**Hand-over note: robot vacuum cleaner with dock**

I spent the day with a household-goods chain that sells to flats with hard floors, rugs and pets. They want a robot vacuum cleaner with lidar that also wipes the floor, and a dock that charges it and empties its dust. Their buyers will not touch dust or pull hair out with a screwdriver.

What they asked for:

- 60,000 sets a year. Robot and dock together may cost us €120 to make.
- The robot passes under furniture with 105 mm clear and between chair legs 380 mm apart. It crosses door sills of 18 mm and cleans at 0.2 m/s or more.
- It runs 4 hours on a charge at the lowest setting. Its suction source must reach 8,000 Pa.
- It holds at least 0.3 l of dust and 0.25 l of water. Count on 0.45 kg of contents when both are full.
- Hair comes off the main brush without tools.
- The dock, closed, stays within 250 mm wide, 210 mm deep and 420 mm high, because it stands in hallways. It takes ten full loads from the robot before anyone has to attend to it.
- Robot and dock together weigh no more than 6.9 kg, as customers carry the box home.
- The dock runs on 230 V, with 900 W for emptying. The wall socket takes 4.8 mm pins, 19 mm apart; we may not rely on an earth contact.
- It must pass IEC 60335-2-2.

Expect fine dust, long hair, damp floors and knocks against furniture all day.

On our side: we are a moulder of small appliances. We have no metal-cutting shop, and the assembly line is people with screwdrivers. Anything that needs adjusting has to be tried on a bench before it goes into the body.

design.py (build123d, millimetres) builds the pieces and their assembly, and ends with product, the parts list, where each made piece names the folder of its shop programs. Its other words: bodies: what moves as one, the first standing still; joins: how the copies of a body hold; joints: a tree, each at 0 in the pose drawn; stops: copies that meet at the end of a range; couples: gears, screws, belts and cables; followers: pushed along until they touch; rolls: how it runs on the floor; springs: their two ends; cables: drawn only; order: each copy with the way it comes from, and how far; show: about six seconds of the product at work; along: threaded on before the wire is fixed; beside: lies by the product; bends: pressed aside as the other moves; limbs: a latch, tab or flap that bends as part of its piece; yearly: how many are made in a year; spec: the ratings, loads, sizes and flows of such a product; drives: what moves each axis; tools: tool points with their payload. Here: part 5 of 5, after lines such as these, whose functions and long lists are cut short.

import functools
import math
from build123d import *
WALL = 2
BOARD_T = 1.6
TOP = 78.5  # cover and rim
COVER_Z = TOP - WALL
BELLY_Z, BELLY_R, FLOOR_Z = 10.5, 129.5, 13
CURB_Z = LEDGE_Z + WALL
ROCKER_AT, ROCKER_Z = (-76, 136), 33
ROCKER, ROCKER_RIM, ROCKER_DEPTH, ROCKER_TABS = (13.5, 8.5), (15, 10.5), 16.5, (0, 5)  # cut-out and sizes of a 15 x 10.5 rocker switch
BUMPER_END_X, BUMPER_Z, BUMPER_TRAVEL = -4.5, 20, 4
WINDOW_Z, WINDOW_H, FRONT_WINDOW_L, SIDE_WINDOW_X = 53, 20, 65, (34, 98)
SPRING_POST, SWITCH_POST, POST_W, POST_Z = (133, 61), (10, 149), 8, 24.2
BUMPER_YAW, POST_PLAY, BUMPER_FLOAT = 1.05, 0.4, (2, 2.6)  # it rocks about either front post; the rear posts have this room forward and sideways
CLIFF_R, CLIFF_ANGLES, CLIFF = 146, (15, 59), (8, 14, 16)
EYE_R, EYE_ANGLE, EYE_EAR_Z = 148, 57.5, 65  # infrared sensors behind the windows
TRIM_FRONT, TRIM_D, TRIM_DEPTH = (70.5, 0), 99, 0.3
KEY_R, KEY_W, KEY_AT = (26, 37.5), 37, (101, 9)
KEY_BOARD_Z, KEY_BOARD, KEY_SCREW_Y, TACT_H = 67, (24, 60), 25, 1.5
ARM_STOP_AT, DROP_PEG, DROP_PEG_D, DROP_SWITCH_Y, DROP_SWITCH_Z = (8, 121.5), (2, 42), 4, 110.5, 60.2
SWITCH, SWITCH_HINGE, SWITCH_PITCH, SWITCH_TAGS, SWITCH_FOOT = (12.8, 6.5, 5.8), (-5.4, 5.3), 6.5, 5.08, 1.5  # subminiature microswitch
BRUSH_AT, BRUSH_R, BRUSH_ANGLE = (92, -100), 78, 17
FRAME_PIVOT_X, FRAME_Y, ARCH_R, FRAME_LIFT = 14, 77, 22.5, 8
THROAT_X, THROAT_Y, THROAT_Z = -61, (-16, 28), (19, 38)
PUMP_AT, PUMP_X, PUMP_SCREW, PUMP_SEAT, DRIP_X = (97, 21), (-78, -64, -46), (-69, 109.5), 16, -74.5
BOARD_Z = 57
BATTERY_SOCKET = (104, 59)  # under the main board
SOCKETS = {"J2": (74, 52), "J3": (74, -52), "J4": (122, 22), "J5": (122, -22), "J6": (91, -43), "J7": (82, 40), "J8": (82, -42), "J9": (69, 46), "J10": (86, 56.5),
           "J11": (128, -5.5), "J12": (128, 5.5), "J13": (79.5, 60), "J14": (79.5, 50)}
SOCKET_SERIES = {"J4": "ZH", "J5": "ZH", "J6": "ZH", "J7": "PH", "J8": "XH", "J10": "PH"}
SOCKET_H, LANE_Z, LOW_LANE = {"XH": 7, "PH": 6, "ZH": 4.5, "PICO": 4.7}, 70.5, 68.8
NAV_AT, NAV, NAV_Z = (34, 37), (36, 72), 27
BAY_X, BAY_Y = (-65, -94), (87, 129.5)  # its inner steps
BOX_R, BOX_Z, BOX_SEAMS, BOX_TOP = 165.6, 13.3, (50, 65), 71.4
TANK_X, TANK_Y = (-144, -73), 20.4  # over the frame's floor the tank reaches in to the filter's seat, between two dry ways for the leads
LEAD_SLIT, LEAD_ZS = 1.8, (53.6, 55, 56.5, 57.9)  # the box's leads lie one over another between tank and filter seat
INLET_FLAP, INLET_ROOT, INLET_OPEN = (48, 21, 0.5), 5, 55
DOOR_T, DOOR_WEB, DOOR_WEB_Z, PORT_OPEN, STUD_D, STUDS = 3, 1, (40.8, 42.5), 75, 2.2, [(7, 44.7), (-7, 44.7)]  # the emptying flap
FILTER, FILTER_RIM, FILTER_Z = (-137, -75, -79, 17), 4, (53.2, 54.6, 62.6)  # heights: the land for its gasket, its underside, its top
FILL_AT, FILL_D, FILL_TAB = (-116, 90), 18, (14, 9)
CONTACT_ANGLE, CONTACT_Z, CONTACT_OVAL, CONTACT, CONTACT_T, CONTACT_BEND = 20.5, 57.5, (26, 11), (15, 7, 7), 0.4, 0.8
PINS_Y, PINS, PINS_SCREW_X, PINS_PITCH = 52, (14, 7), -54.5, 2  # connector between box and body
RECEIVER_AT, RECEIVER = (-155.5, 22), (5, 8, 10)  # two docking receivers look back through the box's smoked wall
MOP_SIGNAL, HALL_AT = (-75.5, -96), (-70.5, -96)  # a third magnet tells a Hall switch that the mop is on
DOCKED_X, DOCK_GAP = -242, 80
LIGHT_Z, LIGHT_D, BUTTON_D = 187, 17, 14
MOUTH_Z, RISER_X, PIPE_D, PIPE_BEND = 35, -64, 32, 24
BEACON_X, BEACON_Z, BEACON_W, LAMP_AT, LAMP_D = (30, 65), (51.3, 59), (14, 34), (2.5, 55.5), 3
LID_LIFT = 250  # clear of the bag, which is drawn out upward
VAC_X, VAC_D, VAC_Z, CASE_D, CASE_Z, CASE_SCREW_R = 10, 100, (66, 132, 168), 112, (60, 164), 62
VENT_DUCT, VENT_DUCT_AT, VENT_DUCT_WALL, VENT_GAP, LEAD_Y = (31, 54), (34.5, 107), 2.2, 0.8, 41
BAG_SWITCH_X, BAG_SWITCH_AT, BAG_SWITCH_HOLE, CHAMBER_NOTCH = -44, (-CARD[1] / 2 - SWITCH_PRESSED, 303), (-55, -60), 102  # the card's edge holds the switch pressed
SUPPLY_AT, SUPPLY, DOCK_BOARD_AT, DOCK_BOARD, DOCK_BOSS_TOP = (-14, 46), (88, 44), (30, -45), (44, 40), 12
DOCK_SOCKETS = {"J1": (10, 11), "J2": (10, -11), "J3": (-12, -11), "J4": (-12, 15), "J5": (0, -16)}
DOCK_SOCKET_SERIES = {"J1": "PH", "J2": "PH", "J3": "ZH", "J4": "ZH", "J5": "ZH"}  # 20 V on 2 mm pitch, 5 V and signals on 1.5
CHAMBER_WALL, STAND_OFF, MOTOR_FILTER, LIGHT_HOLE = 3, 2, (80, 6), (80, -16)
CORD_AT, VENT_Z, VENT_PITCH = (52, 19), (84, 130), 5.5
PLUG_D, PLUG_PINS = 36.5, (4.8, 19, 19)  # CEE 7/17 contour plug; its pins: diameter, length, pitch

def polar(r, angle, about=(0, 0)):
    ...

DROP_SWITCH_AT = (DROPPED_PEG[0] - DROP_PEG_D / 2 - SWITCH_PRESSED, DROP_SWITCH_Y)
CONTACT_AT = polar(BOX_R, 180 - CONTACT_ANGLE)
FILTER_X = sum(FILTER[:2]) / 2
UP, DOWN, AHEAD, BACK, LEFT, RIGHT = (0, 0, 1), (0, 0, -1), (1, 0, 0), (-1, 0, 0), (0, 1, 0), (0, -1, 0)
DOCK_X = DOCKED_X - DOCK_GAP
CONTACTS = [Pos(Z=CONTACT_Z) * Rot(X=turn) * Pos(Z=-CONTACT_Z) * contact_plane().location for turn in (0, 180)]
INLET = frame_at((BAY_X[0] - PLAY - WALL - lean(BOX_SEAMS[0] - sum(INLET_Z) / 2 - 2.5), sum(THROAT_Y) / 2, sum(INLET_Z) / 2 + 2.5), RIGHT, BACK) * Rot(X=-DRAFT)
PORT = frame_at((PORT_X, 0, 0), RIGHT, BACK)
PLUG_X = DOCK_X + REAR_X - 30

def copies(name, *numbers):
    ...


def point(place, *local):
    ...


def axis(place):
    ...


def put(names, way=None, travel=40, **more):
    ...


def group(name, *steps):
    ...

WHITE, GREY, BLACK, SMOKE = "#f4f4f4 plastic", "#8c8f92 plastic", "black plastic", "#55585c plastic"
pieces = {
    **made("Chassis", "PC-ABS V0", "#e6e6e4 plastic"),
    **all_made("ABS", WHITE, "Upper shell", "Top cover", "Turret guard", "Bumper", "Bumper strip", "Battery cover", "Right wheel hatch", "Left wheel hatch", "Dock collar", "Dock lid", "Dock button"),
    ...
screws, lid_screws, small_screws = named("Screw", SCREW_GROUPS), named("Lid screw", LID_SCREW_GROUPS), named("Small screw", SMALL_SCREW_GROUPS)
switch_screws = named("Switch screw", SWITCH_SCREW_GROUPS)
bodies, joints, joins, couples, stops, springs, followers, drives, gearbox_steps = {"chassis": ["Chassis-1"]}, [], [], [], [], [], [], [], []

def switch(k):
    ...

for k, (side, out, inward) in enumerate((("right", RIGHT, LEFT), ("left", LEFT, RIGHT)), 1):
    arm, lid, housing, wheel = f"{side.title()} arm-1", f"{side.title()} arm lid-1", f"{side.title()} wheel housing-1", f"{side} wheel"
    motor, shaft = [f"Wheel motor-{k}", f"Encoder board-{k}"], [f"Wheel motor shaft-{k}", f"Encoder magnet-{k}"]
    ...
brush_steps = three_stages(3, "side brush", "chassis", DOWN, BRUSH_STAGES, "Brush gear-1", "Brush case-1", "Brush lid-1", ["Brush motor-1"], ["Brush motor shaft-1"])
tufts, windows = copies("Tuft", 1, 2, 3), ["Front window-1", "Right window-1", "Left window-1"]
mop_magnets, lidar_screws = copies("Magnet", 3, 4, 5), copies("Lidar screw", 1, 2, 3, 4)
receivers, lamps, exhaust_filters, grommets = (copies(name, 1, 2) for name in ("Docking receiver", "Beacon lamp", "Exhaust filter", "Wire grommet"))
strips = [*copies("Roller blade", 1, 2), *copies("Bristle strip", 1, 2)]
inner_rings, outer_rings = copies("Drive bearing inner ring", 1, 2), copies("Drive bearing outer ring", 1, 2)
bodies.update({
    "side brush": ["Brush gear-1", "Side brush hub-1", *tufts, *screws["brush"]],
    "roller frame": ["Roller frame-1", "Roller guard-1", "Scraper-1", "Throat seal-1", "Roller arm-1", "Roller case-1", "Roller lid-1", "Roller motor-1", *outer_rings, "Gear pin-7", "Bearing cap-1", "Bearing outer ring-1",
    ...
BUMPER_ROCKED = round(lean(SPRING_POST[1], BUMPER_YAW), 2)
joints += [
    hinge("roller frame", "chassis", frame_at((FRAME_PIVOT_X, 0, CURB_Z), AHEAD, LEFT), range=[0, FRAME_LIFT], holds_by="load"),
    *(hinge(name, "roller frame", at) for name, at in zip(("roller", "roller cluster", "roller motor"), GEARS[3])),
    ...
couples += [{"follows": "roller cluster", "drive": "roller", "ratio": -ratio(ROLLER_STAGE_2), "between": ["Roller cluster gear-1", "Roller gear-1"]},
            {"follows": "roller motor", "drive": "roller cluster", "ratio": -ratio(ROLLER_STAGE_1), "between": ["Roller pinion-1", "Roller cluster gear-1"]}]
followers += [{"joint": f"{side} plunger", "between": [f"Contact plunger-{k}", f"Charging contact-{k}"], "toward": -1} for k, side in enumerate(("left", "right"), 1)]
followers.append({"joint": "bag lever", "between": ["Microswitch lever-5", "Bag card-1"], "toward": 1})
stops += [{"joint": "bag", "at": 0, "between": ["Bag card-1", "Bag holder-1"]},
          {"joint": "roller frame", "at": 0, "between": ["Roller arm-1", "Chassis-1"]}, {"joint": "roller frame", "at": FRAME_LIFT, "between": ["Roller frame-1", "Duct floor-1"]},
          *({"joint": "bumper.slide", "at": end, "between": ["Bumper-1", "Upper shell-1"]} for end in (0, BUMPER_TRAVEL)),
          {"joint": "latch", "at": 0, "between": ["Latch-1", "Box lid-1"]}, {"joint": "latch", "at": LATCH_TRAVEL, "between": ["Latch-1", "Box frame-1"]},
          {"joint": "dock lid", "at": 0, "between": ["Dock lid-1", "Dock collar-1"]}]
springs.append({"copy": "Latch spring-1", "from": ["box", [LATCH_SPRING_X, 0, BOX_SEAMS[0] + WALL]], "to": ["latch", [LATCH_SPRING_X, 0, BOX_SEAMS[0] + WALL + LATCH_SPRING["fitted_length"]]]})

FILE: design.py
drives += [{"joint": "side brush", "by": ["Brush motor-1", "Brush motor shaft-1"], "rated": 0.045, "peak": 0.2, "speed": 900},
           {"joint": "roller", "by": ["Roller motor-1", "Roller motor shaft-1"], "rated": 0.058, "peak": 0.15, "speed": 6800},
           {"joint": "lidar", "by": ["Lidar base-1", "Lidar head-1"], "rated": 0.003, "peak": 0.012, "speed": 1800},
           {"joint": "blower", "by": ["Blower-1", "Impeller-1"], "rated": 0.0055, "peak": 0.012, "speed": 270000},
           {"joint": "dock fan", "by": ["Dock motor-1", "Dock fan-1"], "rated": 0.17, "peak": 0.5, "speed": 200000}]


def joined_to(piece, how, *names):
    return [[name, piece, how] for name in names]


joins += [
    *joined_to("Chassis-1", "snap", *copies("Cliff sensor", 1, 2, 3, 4)), *joined_to("Chassis-1", "glue", "Speaker-1", "Hall switch-1", *copies("Magnet", 1, 2)),
    *joined_to("Upper shell-1", "snap", "Top cover-1", "Service cap-1", "Main switch-1"), *joined_to("Turret guard-1", "glue", "Turret disc-1"),
    *joined_to("Bumper-1", "weld", *windows), *joined_to("Caster fork-1", "press", "Caster stem-1", "Axle pin-1"), *joined_to("Side brush hub-1", "glue", *tufts),
    *joined_to("Roller case-1", "press", *outer_rings), *joined_to("Roller gear-1", "press", *inner_rings), *joined_to("Roller motor shaft-1", "press", "Roller pinion-1"),
    *joined_to("Roller core-1", "press", "Drive plug-1", "Idle plug-1"), *joined_to("Axle pin-2", "press", "Idle plug-1", "Bearing inner ring-1"), *joined_to("Bearing cap-1", "press", "Bearing outer ring-1"),
    *joined_to("Roller frame-1", "snap", "Roller guard-1"), *joined_to("Roller frame-1", "glue", "Throat seal-1"), *joined_to("Roller guard-1", "glue", "Scraper-1"),
    *joined_to("Duct floor-1", "weld", "Duct hood-1"), *joined_to("Duct hood-1", "glue", "Duct gasket-1"), *joined_to("Blower-1", "glue", "Blower gasket-1"),
    *joined_to("Box frame-1", "weld", "Box tub-1", "Box lid-1"), *joined_to("Box frame-1", "glue", "Charge pads-1", *receivers, *copies("Contact holder", 1, 2)),
    *([f"Charging contact-{k}", f"Contact holder-{k}", "glue"] for k in (1, 2)),
    *joined_to("Box lid-1", "snap", "Filter cover-1", "Fill plug-1"), *joined_to("Box tub-1", "glue", "Inlet flap-1"), *joined_to("Box tub-1", "snap", "Tank valve-1", "Emptying flap-1"),
    *joined_to("Mop plate-1", "glue", "Mop cloth-1", *mop_magnets),
    *joined_to("Dock base-1", "glue", *copies("Foot", 1, 2, 3, 4)), *joined_to("Dock base-1", "snap", "Cord grip-1"), *joined_to("Dock panel-1", "snap", *copies("Contact sleeve", 1, 2)),
    *joined_to("Pipe half-1", "weld", "Pipe half-2"), *joined_to("Pipe half-1", "glue", "Mouth seal-1", "Beacon hood-1"), *joined_to("Beacon hood-1", "glue", *lamps), *joined_to("Motor case-1", "press", *exhaust_filters),
    *joined_to("Dock shell-1", "glue", "Dock collar-1", "Light ring-1", "Bag holder-1"), *joined_to("Bag holder-1", "glue", "Bag seal-1"), *joined_to("Light ring-1", "glue", "Dock button-1", "Light module-1"),
    *joined_to("Bag chamber-1", "rests", "Motor filter-1"), *joined_to("Dock shell-1", "snap", *grommets, "Relief valve-1"),
    *joined_to("Dock lid-1", "glue", "Lid gasket-1")]


order = [
    put("Chassis-1"), put([*copies("Cliff sensor", 1, 2, 3, 4), "Speaker-1", "Exhaust foam-1", "Felt seal-1", "Pump-1", "Hall switch-1"], UP, 70), put(screws["pump"], UP, 60),
    put(switch(3), UP, 60), put(switch(4), UP, 60), put(switch_screws["bumper"], UP, 60), put(copies("Magnet", 1, 2), DOWN),
    group("caster", put("Caster fork-1"), put("Caster wheel-1", DOWN), put("Axle pin-1", LEFT)), put("@caster", DOWN), put("Caster stem-1", UP, 50),
    group("brush drive", *brush_steps), put("@brush drive", UP, 70), put(screws["brush case"], UP, 50),
    group("roller unit", put("Roller frame-1"), put("Throat seal-1", BACK), put("Roller arm-1", RIGHT), put(screws["roller arm"], RIGHT), put("Roller case-1", LEFT), put(screws["roller case"], LEFT), *(put(list(rings), LEFT) for rings in zip(inner_rings, outer_rings)),
          put(["Roller motor-1", "Roller motor shaft-1"], RIGHT, path=[[0, -14, 0], [0, 0, 40]]), put(copies("Roller motor screw", 1, 2), LEFT), put("Roller pinion-1", LEFT), put("Gear pin-7", LEFT), put("Roller gear-1", LEFT),
          put("Roller cluster gear-1", LEFT), put("Roller lid-1", LEFT), put(lid_screws["roller"], LEFT)),
    put("@roller unit", UP, 80),
    # Each wheel module is built, sprung and tried on the bench, and plugged in while the main board lies open.
    *gearbox_steps, put("@right module", UP, 90), put("@left module", UP, 90), put(screws["housing"], DOWN),
    put(["Blower-1", "Impeller-1", *copies("Blower grommet", 1, 2, 3)], UP, 70), put(screws["blower"], UP, 50), put("Blower gasket-1", UP),
    group("duct", put("Duct floor-1"), put("Duct hood-1", UP), put("Duct gasket-1", BACK)), put("@duct", UP), put(screws["duct"], UP),
    put(["Navigation module-1", "Main board-1"], UP, 60), put([*small_screws["navigation"], *small_screws["main"]], UP, 50),
    group("box", put("Box tub-1"), put("Inlet flap-1", UP), put("Emptying flap-1", BACK), put("Tank valve-1", AHEAD), put("Box frame-1", UP), put(copies("Contact holder", 1, 2), BACK),
          *(put(f"Charging contact-{k}", axis(at)) for k, at in enumerate(CONTACTS, 1)), put(["Charge pads-1", "Latch spring-1", *receivers], UP), put("Latch-1", UP), put("Box lid-1", UP),
          put("Filter tray-1", UP), put("Sponge filter-1", UP), put(["HEPA filter-1", "Filter gasket-1"], UP), put("Fill plug-1", UP),
          put("Filter cover-1", turn={"at": [FILTER_X, FILTER[2] - 2.6, BOX_TOP - WALL], "axis": AHEAD, "angle": 11}, path=[[0, 2.5, 0.5], [0, 0, 30]])),
    put("@box", BACK, 120),
    group("upper shell", put("Upper shell-1"), put(["Lidar base-1", "Lidar motor-1", "Lidar head-1"], DOWN, 80), put("Turret guard-1", UP), put(lidar_screws, UP), put("Turret disc-1", UP),
          put(["Key board-1", "Charge pins-1", *copies("Infrared sensor", 1, 2, 3)], DOWN, 60), put([*small_screws["keys"], *small_screws["eyes"]], DOWN, 60), put(["Service cap-1", "Main switch-1"], LEFT)),
    # The shell's leads have plugs of their own, which go in through the two windows in its deck.
    put("@upper shell", UP, 70), put(screws["shell"], DOWN, 70),
    group("bumper", put("Bumper-1"), put("Front window-1", BACK, 20), put("Right window-1", LEFT, 20), put("Left window-1", RIGHT, 20)),
    put("@bumper", UP, 80), put(copies("Bumper spring", 1, 2), UP), put("Key pad-1", UP), put("Top cover-1", UP), put("Bumper strip-1", DOWN), put(screws["strip"], DOWN),
    # Battery, roller and side brush go in from below, and are changed with the shell on. The battery is plugged in first, through its empty pocket.
    put("Battery-1", DOWN, 60), put("Battery cover-1", DOWN), put(screws["battery"], DOWN),
    group("roller", put("Roller core-1"), put(strips, LEFT, 160), put("Drive plug-1", LEFT), put("Idle plug-1", RIGHT), put("Axle pin-2", RIGHT), put(["Bearing inner ring-1", "Bearing outer ring-1"], RIGHT), put("Bearing cap-1", RIGHT)),
    put("@roller", path=[[0, -5.5, 0], [0, 0, -60]]), group("guard", put("Roller guard-1"), put("Scraper-1", DOWN)), put("@guard", DOWN),
    group("side brush", put("Side brush hub-1"), *(put(t, [*polar(1, BRUSH_ANGLE + 120 * k), 0]) for k, t in enumerate(tufts))), put("@side brush", DOWN), put(screws["brush"], DOWN),
    group("pipe", put("Pipe half-1"), put("Pipe half-2", LEFT), put("Beacon hood-1", UP), put(lamps, UP)),
    group("bag holder", put("Bag holder-1"), put("Bag seal-1", AHEAD), put(switch(5), AHEAD), put(switch_screws["bag"], AHEAD)), group("motor case", put("Motor case-1"), put(exhaust_filters, BACK)),
    group("dock top", put("Dock shell-1"), put("Light ring-1", BACK, 20), put("Dock button-1", AHEAD), put("Light module-1", BACK, 20), put([*grommets, "Relief valve-1"], DOWN), put("Bag chamber-1", UP, 220), put("@bag holder", UP, 130), put("Dock collar-1", UP),
          put("Motor seal-1", DOWN), put(["Dock motor-1", "Dock fan-1"], DOWN, 80), put("Motor mount-1", DOWN), put("@motor case", DOWN, 120), put(screws["motor case"], DOWN, 120)),
    group("dock lid", put("Dock lid-1"), put("Lid gasket-1", DOWN)),
    group("dock", put("Dock base-1"), put(copies("Foot", 1, 2, 3, 4), DOWN), put(["Cord wrap-1", "Cord grip-1"], BACK), put(screws["wrap"], AHEAD, 200), put(["Power supply-1", "Dock board-1"], UP, 180),
          put([*screws["supply"], *small_screws["dock"]], UP, 180), put("@pipe", path=[[-3.4, 0, 0], [0, 0, 170]]), put("Dock panel-1", AHEAD, 80), put(screws["panel"], DOWN), put("Mouth seal-1", AHEAD),
          *(put([f"Contact sleeve-{k}", f"Contact plunger-{k}"], AHEAD) for k in (1, 2)), put("@dock top", UP, 130), put(screws["dock"], DOWN, 150),
          put("Motor filter-1", UP, 220), put(["Dust bag-1", "Bag card-1"], UP, 220), put("@dock lid", UP), put("Mains plug-1", UP)),
    put("@dock", BACK), group("mop", put("Mop plate-1"), put("Mop cloth-1", DOWN), put(mop_magnets, UP)), put("@mop", UP)]

# Supply rails
#   230 V, 4.1 A   mains cord, fuse of the power supply, its relay, thermal cut-out, dock motor
#   20 V, 1.8 A    power supply, dock board (which switches it once a robot is sensed), plungers, contacts, pads, pins, main board:
#                  the charger (BQ24650: 16.8 V, 0.9 A, cells' thermistor), which needs no controller, and through a diode the 5 V converter
#   14.4 V, 4 A    battery (5.1 Ah), 5 A fuse and the transistor that the main switch turns on; feeds the four motor bridges and the blower
#   5 V, 2 A       step-down converter on the main board, from battery or dock: navigation module, lidar, pump
#   3.3 V, 0.3 A   regulator on the main board: controller, gyroscope, encoders, sensors, keys
# Drivers and inputs, by the main board's sockets
#   J1 battery, on doubled pins, and its thermistor
#   J2, J3 wheel motor (DRV8870, 1 A limit), encoder and wheel-drop switch, left and right
#   J4, J5 cliff sensors and bumper switch, left and right; on J5 also the mop's Hall switch
#   J6 side brush (DRV8870, 0.5 A) and J7 roller (DRV8870, 2 A): the controller reads both currents, backs a jammed brush off and then stops it
#   J8 blower (own driver; PWM out, speed in)        J9 navigation module, on which the speaker hangs        J14 pump (MOSFET)
#   On the upper shell: J10 main switch and the box's connector (charge, two docking receivers, a loop that says the box is in),
#   J11 key board, J12 three infrared sensors, J13 lidar
# By the dock board's sockets: J1 supply and motor relay, J2 plungers, J3 light, J4 left and right beacon lamp, J5 bag switch, in series with the relay's drive
# The main switch cuts all drives; a dropped wheel, a cliff, a missing box or a stalled lidar stops them through the controller. The pump runs only with the mop on.
def cable(d, finish, *route, on="chassis", ends_on=None):
    """Straight runs between these points, with bends of three diameters' radius or more."""
    points = [Vector(p) for p in route]
    ways = [(b - a).normalized() for a, b in zip(points, points[1:])]
    through = [(points[0], ways[0])]
    for corner, before, after in zip(points[1:], ways, ways[1:]):
        lead = 3.2 * d * math.tan(math.radians(before.get_angle(after)) / 2)
        through += [(corner - before * lead, before), (corner + after * lead, after)]
    through.append((points[-1], ways[-1]))
    rows = [[on, [round(v, 2) for v in p], [round(v, 3) for v in way]] for p, way in through]
    rows[-1][0] = ends_on or on
    return {"d": d, "finish": finish, "through": rows}


def pair(d, finish, *route, back=BLACK, tags=(None, None), **where):
    """A lead and its return side by side, which part at their ends; tags: the two terminals they go to."""
    points, cores = [Vector(p) for p in route], []
    for side, colour, tag in zip((1, -1), (finish, back), tags):
        shift = Vector(1, 1, 1) * side * d / math.sqrt(8)
        core = [p + shift for p in points]
        for end, inner in ((0, 1), (-1, -2)):
            way = (points[inner] - points[end]).normalized()
            core[end] = points[end] + (shift - way * shift.dot(way)) * 2.5
        cores.append(cable(d, colour, *core[:-1], tag or core[-1], **where))
    return cores


def from_socket(name, along=0):
    """Up out of a socket of the main board, this far along its row of pins, to the lane under the deck."""
    x, y = SOCKETS[name]
    return (x, y + along, BOARD_Z + BOARD_T + SOCKET_H[SOCKET_SERIES.get(name, "PICO")]), (x, y + along, LANE_Z)


def at_dock_socket(name, up, along=0):
    """Down into a socket of the dock board, from this height."""
    x, y = DOCK_BOARD_AT[0] + DOCK_SOCKETS[name][0] + along, DOCK_BOARD_AT[1] + DOCK_SOCKETS[name][1]
    return (x, y, up), (x, y, DOCK_BOSS_TOP + BOARD_T + SOCKET_H[DOCK_SOCKET_SERIES[name]])


def past_tank(z, y):
    """Through the slit beside the box's tank at this height, and along the front wall to the charge pad at this y."""
    x, pad_x, pad_z = TANK_X[1] + 3, BAY_X[0] - 3.4, z + 3
    return (x, SLIT_Y, z), (x, y + x - pad_x, pad_z), (pad_x, y, pad_z)


def to_side(side, *points):
    return [(x, side * y, z) for x, y, z in points]


def in_dock(*points):
    return [(DOCK_X + x, y, z) for x, y, z in points]


RED, BLUE, YELLOW, BROWN = "#c0281e plastic", "#2a5caa plastic", "#d9b310 plastic", "#7a4a24 plastic"
POWER, MOTOR, SIGNAL = 1.3, 1.1, 0.8  # over the insulation of AWG 22, 26 and 28; further signal cores run with each pair
SLIT_Y, REAR_WAY_X, RIGHT_WAY_X, RECEIVER_X = TANK_Y - LEAD_SLIT / 2, TANK_X[0] - 3, -141.4, RECEIVER_AT[0] + RECEIVER[0] / 2
cables = [
    # The battery's lead hangs in a loop beside it, long enough to be plugged with the pack outside.
    *(cable(POWER if k else SIGNAL, colour, *((x, BATTERY_SOCKET[1] + 2.5 * k, z) for x, z in ((BATTERY_SOCKET[0], BOARD_Z - SOCKET_H["XH"]), (BATTERY_SOCKET[0], 15), (95.4, 15), (95.4, 48), (89.9, 48))))
      for k, colour in enumerate((BLACK, BLACK, WHITE, RED, RED), -2)),
    *pair(SIGNAL, RED, *from_socket("J6"), (100, -46, LANE_Z), (104, -47, 65), (112, -48, 65)),
    *pair(POWER, RED, *from_socket("J7"), (60, 43, LANE_Z), (60, 43, 56), (48, 27, 56), (0.5, 27, 52), (0.5, 38, 52), ends_on="roller frame"),
    *pair(POWER, RED, from_socket("J8", -2.5)[0], (79, -44, LANE_Z), (60, -43, LANE_Z), (60, -43, 56), (54, -18, 56), (34, -10, 56), (34, -10, 22), (29.7, -26.7, 22)),
    *pair(MOTOR, BLUE, *from_socket("J9", -1.25), (62, 57, LANE_Z), (49, 52, LANE_Z), (49, 52, NAV_Z + BOARD_T + 5)),
    *pair(SIGNAL, BLUE, *from_socket("J13"), (77, 50, LANE_Z), (66, 54, 67), (56, 47, 64), (48, 47, 64)),
    *pair(SIGNAL, RED, (19, 30, NAV_Z + BOARD_T), (19, 30, 36), (8, 30, 36), (8, 30, 17), (22, 34, 17)),
    *pair(MOTOR, RED, *from_socket("J10"), (80, 65, LANE_Z), (60, 63, LANE_Z), (-25, 63, LANE_Z), (-45, PINS_Y, CONTACT_Z), (BAY_X[0] + 6, PINS_Y, CONTACT_Z)),
    *pair(SIGNAL, BLUE, *from_socket("J14"), (60, 66, LANE_Z), (-25, 66, LANE_Z), (-52, 80, LANE_Z), (-52, PUMP_AT[0], LANE_Z), (-52, PUMP_AT[0], PUMP_AT[1] + 6.5)),
    *pair(SIGNAL, RED, *from_socket("J10", -6), (92, 58, LANE_Z), (88, 67.5, LANE_Z), (60, 69, LANE_Z), (-24, 69, LANE_Z), (-56, 90, LANE_Z), (-73, 110, LANE_Z), (-73, 110, ROCKER_Z), (-73.5, 119, ROCKER_Z), back=BROWN,
          tags=[(ROCKER_AT[0] + x, ROCKER_AT[1] - ROCKER_DEPTH, ROCKER_Z) for x in ROCKER_TABS]),
    *pair(SIGNAL, WHITE, *from_socket("J11"), (132, -16, LANE_Z), (118, -14, LANE_Z), (118, 0, KEY_BOARD_Z - 1.7), (112, 0, KEY_BOARD_Z - 1.7)),
    *pair(SIGNAL, YELLOW, *from_socket("J12"), (131, 18, LANE_Z), (139, 18, 66), (139, 6.5, 63), (EYE_R - 4, 6.5, 63)),
    *pair(SIGNAL, WHITE, *from_socket("J5", -3), (112, -39, LANE_Z), (96, -66, LANE_Z), (-24, -69, LANE_Z), (-56, -92.6, LANE_Z), (-80, -92.6, LANE_Z), (-80, -92.6, 22), (HALL_AT[0] + 2, HALL_AT[1], FLOOR_Z + 2.5)),
    cable(MOTOR, RED, (-151, 55, CONTACT_Z), (REAR_WAY_X, 51, CONTACT_Z), (REAR_WAY_X, 30, LEAD_ZS[0]), (REAR_WAY_X, SLIT_Y, LEAD_ZS[0]), *past_tank(LEAD_ZS[0], PINS_Y + 5), on="box"),
    *pair(SIGNAL, YELLOW, (RECEIVER_X, RECEIVER_AT[1], LEAD_ZS[1]), (REAR_WAY_X - 2.5, RECEIVER_AT[1], LEAD_ZS[1]), (REAR_WAY_X, SLIT_Y, LEAD_ZS[1]), *past_tank(LEAD_ZS[1], PINS_Y + 2), on="box"),
    *pair(SIGNAL, YELLOW, (RECEIVER_X, -RECEIVER_AT[1], LEAD_ZS[2]), (RIGHT_WAY_X, -RECEIVER_AT[1], LEAD_ZS[2]), (RIGHT_WAY_X, SLIT_Y, LEAD_ZS[2]), *past_tank(LEAD_ZS[2], PINS_Y - 2), on="box"),
    cable(MOTOR, BLACK, (-151, -50, CONTACT_Z), (RIGHT_WAY_X, -46, LEAD_ZS[3]), (RIGHT_WAY_X, SLIT_Y, LEAD_ZS[3]), *past_tank(LEAD_ZS[3], PINS_Y - 5), on="box"),
    cable(6, WHITE, *in_dock((PLUG_X - DOCK_X, 32, PLUG_D / 2), (PLUG_X - DOCK_X, *CORD_AT), (SUPPLY_AT[0] - 42.5, *CORD_AT)), on="dock"),
    *pair(2.3, BROWN, *in_dock((25, 46, 24), (25, 46, 36), (VAC_X, LEAD_Y, 48), (VAC_X, LEAD_Y, 96), (VAC_X, 31, 96)), back=BLUE, on="dock"),
    *pair(POWER, RED, *in_dock((28.5, 42, 17), (44, 42, 17), (44, -16, 15), (43, -22, 28), *at_dock_socket("J1", 28)), on="dock"),
    cable(POWER, RED, *in_dock((60, CONTACT_AT[1], CONTACT_Z), (50, CONTACT_AT[1], CONTACT_Z), (50, CONTACT_AT[1], 16), (50, -16, 16), (50, -24, 30), *at_dock_socket("J2", 30, 1)), on="dock"),
    cable(POWER, BLACK, *in_dock((60, -CONTACT_AT[1], CONTACT_Z), (39, -CONTACT_AT[1], CONTACT_Z), at_dock_socket("J2", 30, -1)[1]), on="dock"),
    *pair(SIGNAL, YELLOW, *in_dock((83, -9, LIGHT_Z), (83.4, LIGHT_HOLE[1], LIGHT_Z), (83.4, LIGHT_HOLE[1], 180), (*LIGHT_HOLE, 177.4), (*LIGHT_HOLE, 160), (60, -45, 125), (60, -45, 40), *at_dock_socket("J3", 34)), on="dock"),
    *(core for s in (1, -1) for core in
      pair(SIGNAL, WHITE, *in_dock((BEACON_X[0] - 1, s * LAMP_AT[0], LAMP_AT[1]), (18 - 1.5 * s, s * LAMP_AT[0], LAMP_AT[1]), *at_dock_socket("J4", LAMP_AT[1], -1.5 * s)), on="dock")),
    *pair(SIGNAL, BLUE, *in_dock(*at_dock_socket("J5", 28)[::-1], (*BAG_SWITCH_HOLE, 28), (*BAG_SWITCH_HOLE, BAG_SWITCH_AT[1] + 2), *((BAG_SWITCH_X + 3, y, BAG_SWITCH_AT[1] + 2.5) for y in (-48, -44))), on="dock",
          tags=in_dock(*((BAG_SWITCH_X + SWITCH[2] / 2, BAG_SWITCH_AT[0] - 5, BAG_SWITCH_AT[1] + up) for up in (SWITCH_TAGS, 0))))]
for s, side, wheel, sensors in ((1, "left", "J2", "J4"), (-1, "right", "J3", "J5")):
    lane = lambda k: to_side(s, (116 + k, 36 + k, LANE_Z), (100 + k, 46 + k, LANE_Z), (100 + k, 88 + k, LANE_Z))
    tag_x, tag_z = DROP_SWITCH_AT[0] - 4, DROP_SWITCH_Z + SWITCH[2] / 2 + 0.25
    cables += [
        # The motor's lead lies in a loop over the can, which pays out as the arm drops.
        *pair(MOTOR, RED, *from_socket(wheel, -2.5), *to_side(s, (58, 60, LANE_Z), (47, 73, 66), (49, 83, 66), (55, 94, 65), (45, 94, 63), (45, 84.5, 63), (45, 84.5, 56.5)), ends_on=f"{side} arm"),
        *pair(SIGNAL, YELLOW, *from_socket(wheel, 1.9), *to_side(s, (56, 56, LANE_Z), (42, 72, 67.5), (42, 86, 67.5), (tag_x, 92, 67.5), (tag_x, 101, 67.5), (tag_x, DROP_SWITCH_Y, tag_z)),
              tags=to_side(s, (tag_x, DROP_SWITCH_Y, tag_z), (tag_x, DROP_SWITCH_Y - SWITCH_TAGS, tag_z))),
        *pair(SIGNAL, YELLOW, *from_socket(sensors, 2 * s), *to_side(s, (131, 38, LANE_Z), (141, 38, LANE_Z), (141, 38, CURB_Z + CLIFF[2]))),
        *pair(SIGNAL, YELLOW, *from_socket(sensors), *lane(1.5), *to_side(s, (69, 113, LANE_Z), (69, 113, 36), (73.1, 121.7, 36))),
        *pair(SIGNAL, BLUE, *from_socket("J12", 2 * s), *to_side(s, (117, 13, LANE_Z)), *lane(0), *to_side(s, (76, 110, LANE_Z), (76, 110, WINDOW_Z), (81.6, 118.8, WINDOW_Z))),
        # The bumper switch's lead goes behind the wheel module, clear of the bumper's posts.
        *pair(SIGNAL, WHITE, *from_socket(sensors, -2 * s), *to_side(s, (112, 39, LOW_LANE), (96, 66, LOW_LANE), (-24, 69, LOW_LANE), (-46.5, 88, LOW_LANE), (-46.5, 143.2, LOW_LANE), (-46.5, 143.2, 48), (-21, 143.2, 48), (-17, 146, 48),
                                                                   (-17, 146.5, 30.4), (-8.6, 146.5, 30.4)),
              tags=to_side(s, (-8.6, SWITCH_POST[1], 30.4), (-8.6, SWITCH_POST[1] - SWITCH_TAGS, 30.4))[::s])]


def flap(name, of, place, root, across, swing):
    """A rubber flap that is held above this height; the air stream lifts the rest."""
    return {"name": name, "of": of, "box": [[-50, -50, -1], [50, root, 4]], "at": point(place, 0, root, across), "axis": LEFT, "range": [0, swing]}


limbs = [flap("inlet flap", "Inlet flap-1", INLET, INLET_FLAP[1] / 2 - INLET_ROOT, 0, INLET_OPEN), flap("emptying flap", "Emptying flap-1", PORT, sum(DOOR_WEB_Z) / 2, DOOR_WEB / 2, PORT_OPEN),
         *({"name": f"{side} key", "of": "Key pad-1", "box": [[TRIM_FRONT[0] + KEY_R[0] - 8, min(s, s * (KEY_W / 2 + 0.1)), KEY_BOARD_Z], [TRIM_FRONT[0] + KEY_R[1] + 0.1, max(s, s * (KEY_W / 2 + 0.1)), TOP + 1]],
            "at": [KEY_AT[0], s, COVER_Z], "axis": [-s, 0, 0], "range": [0, 3]} for side, s in (("left", 1), ("right", -1)))]


def cleaning(distance, turns, **more):
    return {"roll": distance, "dock": distance, "side brush": -360 * turns, "roller": 900 * turns, "lidar": 540 * turns, "blower": 1080 * turns, **more}

product = {
    "name": "Robot vacuum cleaner with lidar and self-emptying dock", "yearly": 60000,
    "pieces": pieces, "bodies": bodies, "joins": joins, "joints": joints, "stops": stops, "couples": couples, "followers": followers, "springs": springs, "drives": drives, "limbs": limbs,
    "rolls": {"along": AHEAD, "wheels": [["right wheel", "Tyre-1"], ["left wheel", "Tyre-2"], ["caster wheel", "Caster wheel-1"]]},
    "bends": [["Throat seal-1", "Box tub-1"], ["Mouth seal-1", "Box tub-1"], ["Mouth seal-1", "Box frame-1"], ["Bag seal-1", "Bag card-1"]],
    "tools": [{"on": "Box tub-1", "at": [-115, 0, MOUTH_Z], "payload_kg": 0.45}],  # a full tank and a full bin
    "beside": ["Mop plate-1", "Mop cloth-1", *mop_magnets], "cables": cables, "order": order,
    "show": [{"move": {"left key": 3}, "seconds": 0.2},
             {"move": {"left key": 0, "inlet flap": INLET_OPEN}, "seconds": 0.2},
             {"move": cleaning(260, 2), "seconds": 1.8, "steady": True},
             {"move": {"bumper.slide": BUMPER_TRAVEL, "roller frame": FRAME_LIFT / 2}, "seconds": 0.3},
             {"move": {"bumper.slide": BUMPER_ROCKED, "bumper.turn": BUMPER_YAW}, "seconds": 0.2},
             {"move": {"bumper.slide": 0, "bumper.turn": 0, "roller frame": 0, "caster": 180}, "seconds": 0.4},
             {"move": cleaning(-DOCK_GAP, 4), "seconds": 2, "steady": True},
             {"move": {"dock fan": 1440, "emptying flap": PORT_OPEN}, "seconds": 0.5, "steady": True},
             {"move": {"dock lid": LID_LIFT, "inlet flap": 0, "emptying flap": 0}, "seconds": 0.9}],
    "spec": {"grams": 6900, "volts": 230, "watts": 900, "run_hours": 4,
             "flows": [{"of": "air", "in": [THROAT_X + 7, 6, 30], "out": [-120, 0, MOUTH_Z], "open": {"inlet flap": INLET_OPEN}, "bore": 10},
                       {"of": "air", "in": [-120, 0, MOUTH_Z], "out": [-BOX_R - 3, 0, MOUTH_Z - 5], "open": {"emptying flap": PORT_OPEN}, "bore": 10},
                       {"of": "water", "in": [*FILL_AT, 40], "out": [DRIP_X, PUMP_AT[0], BELLY_Z + 1], "bore": 1}]}}
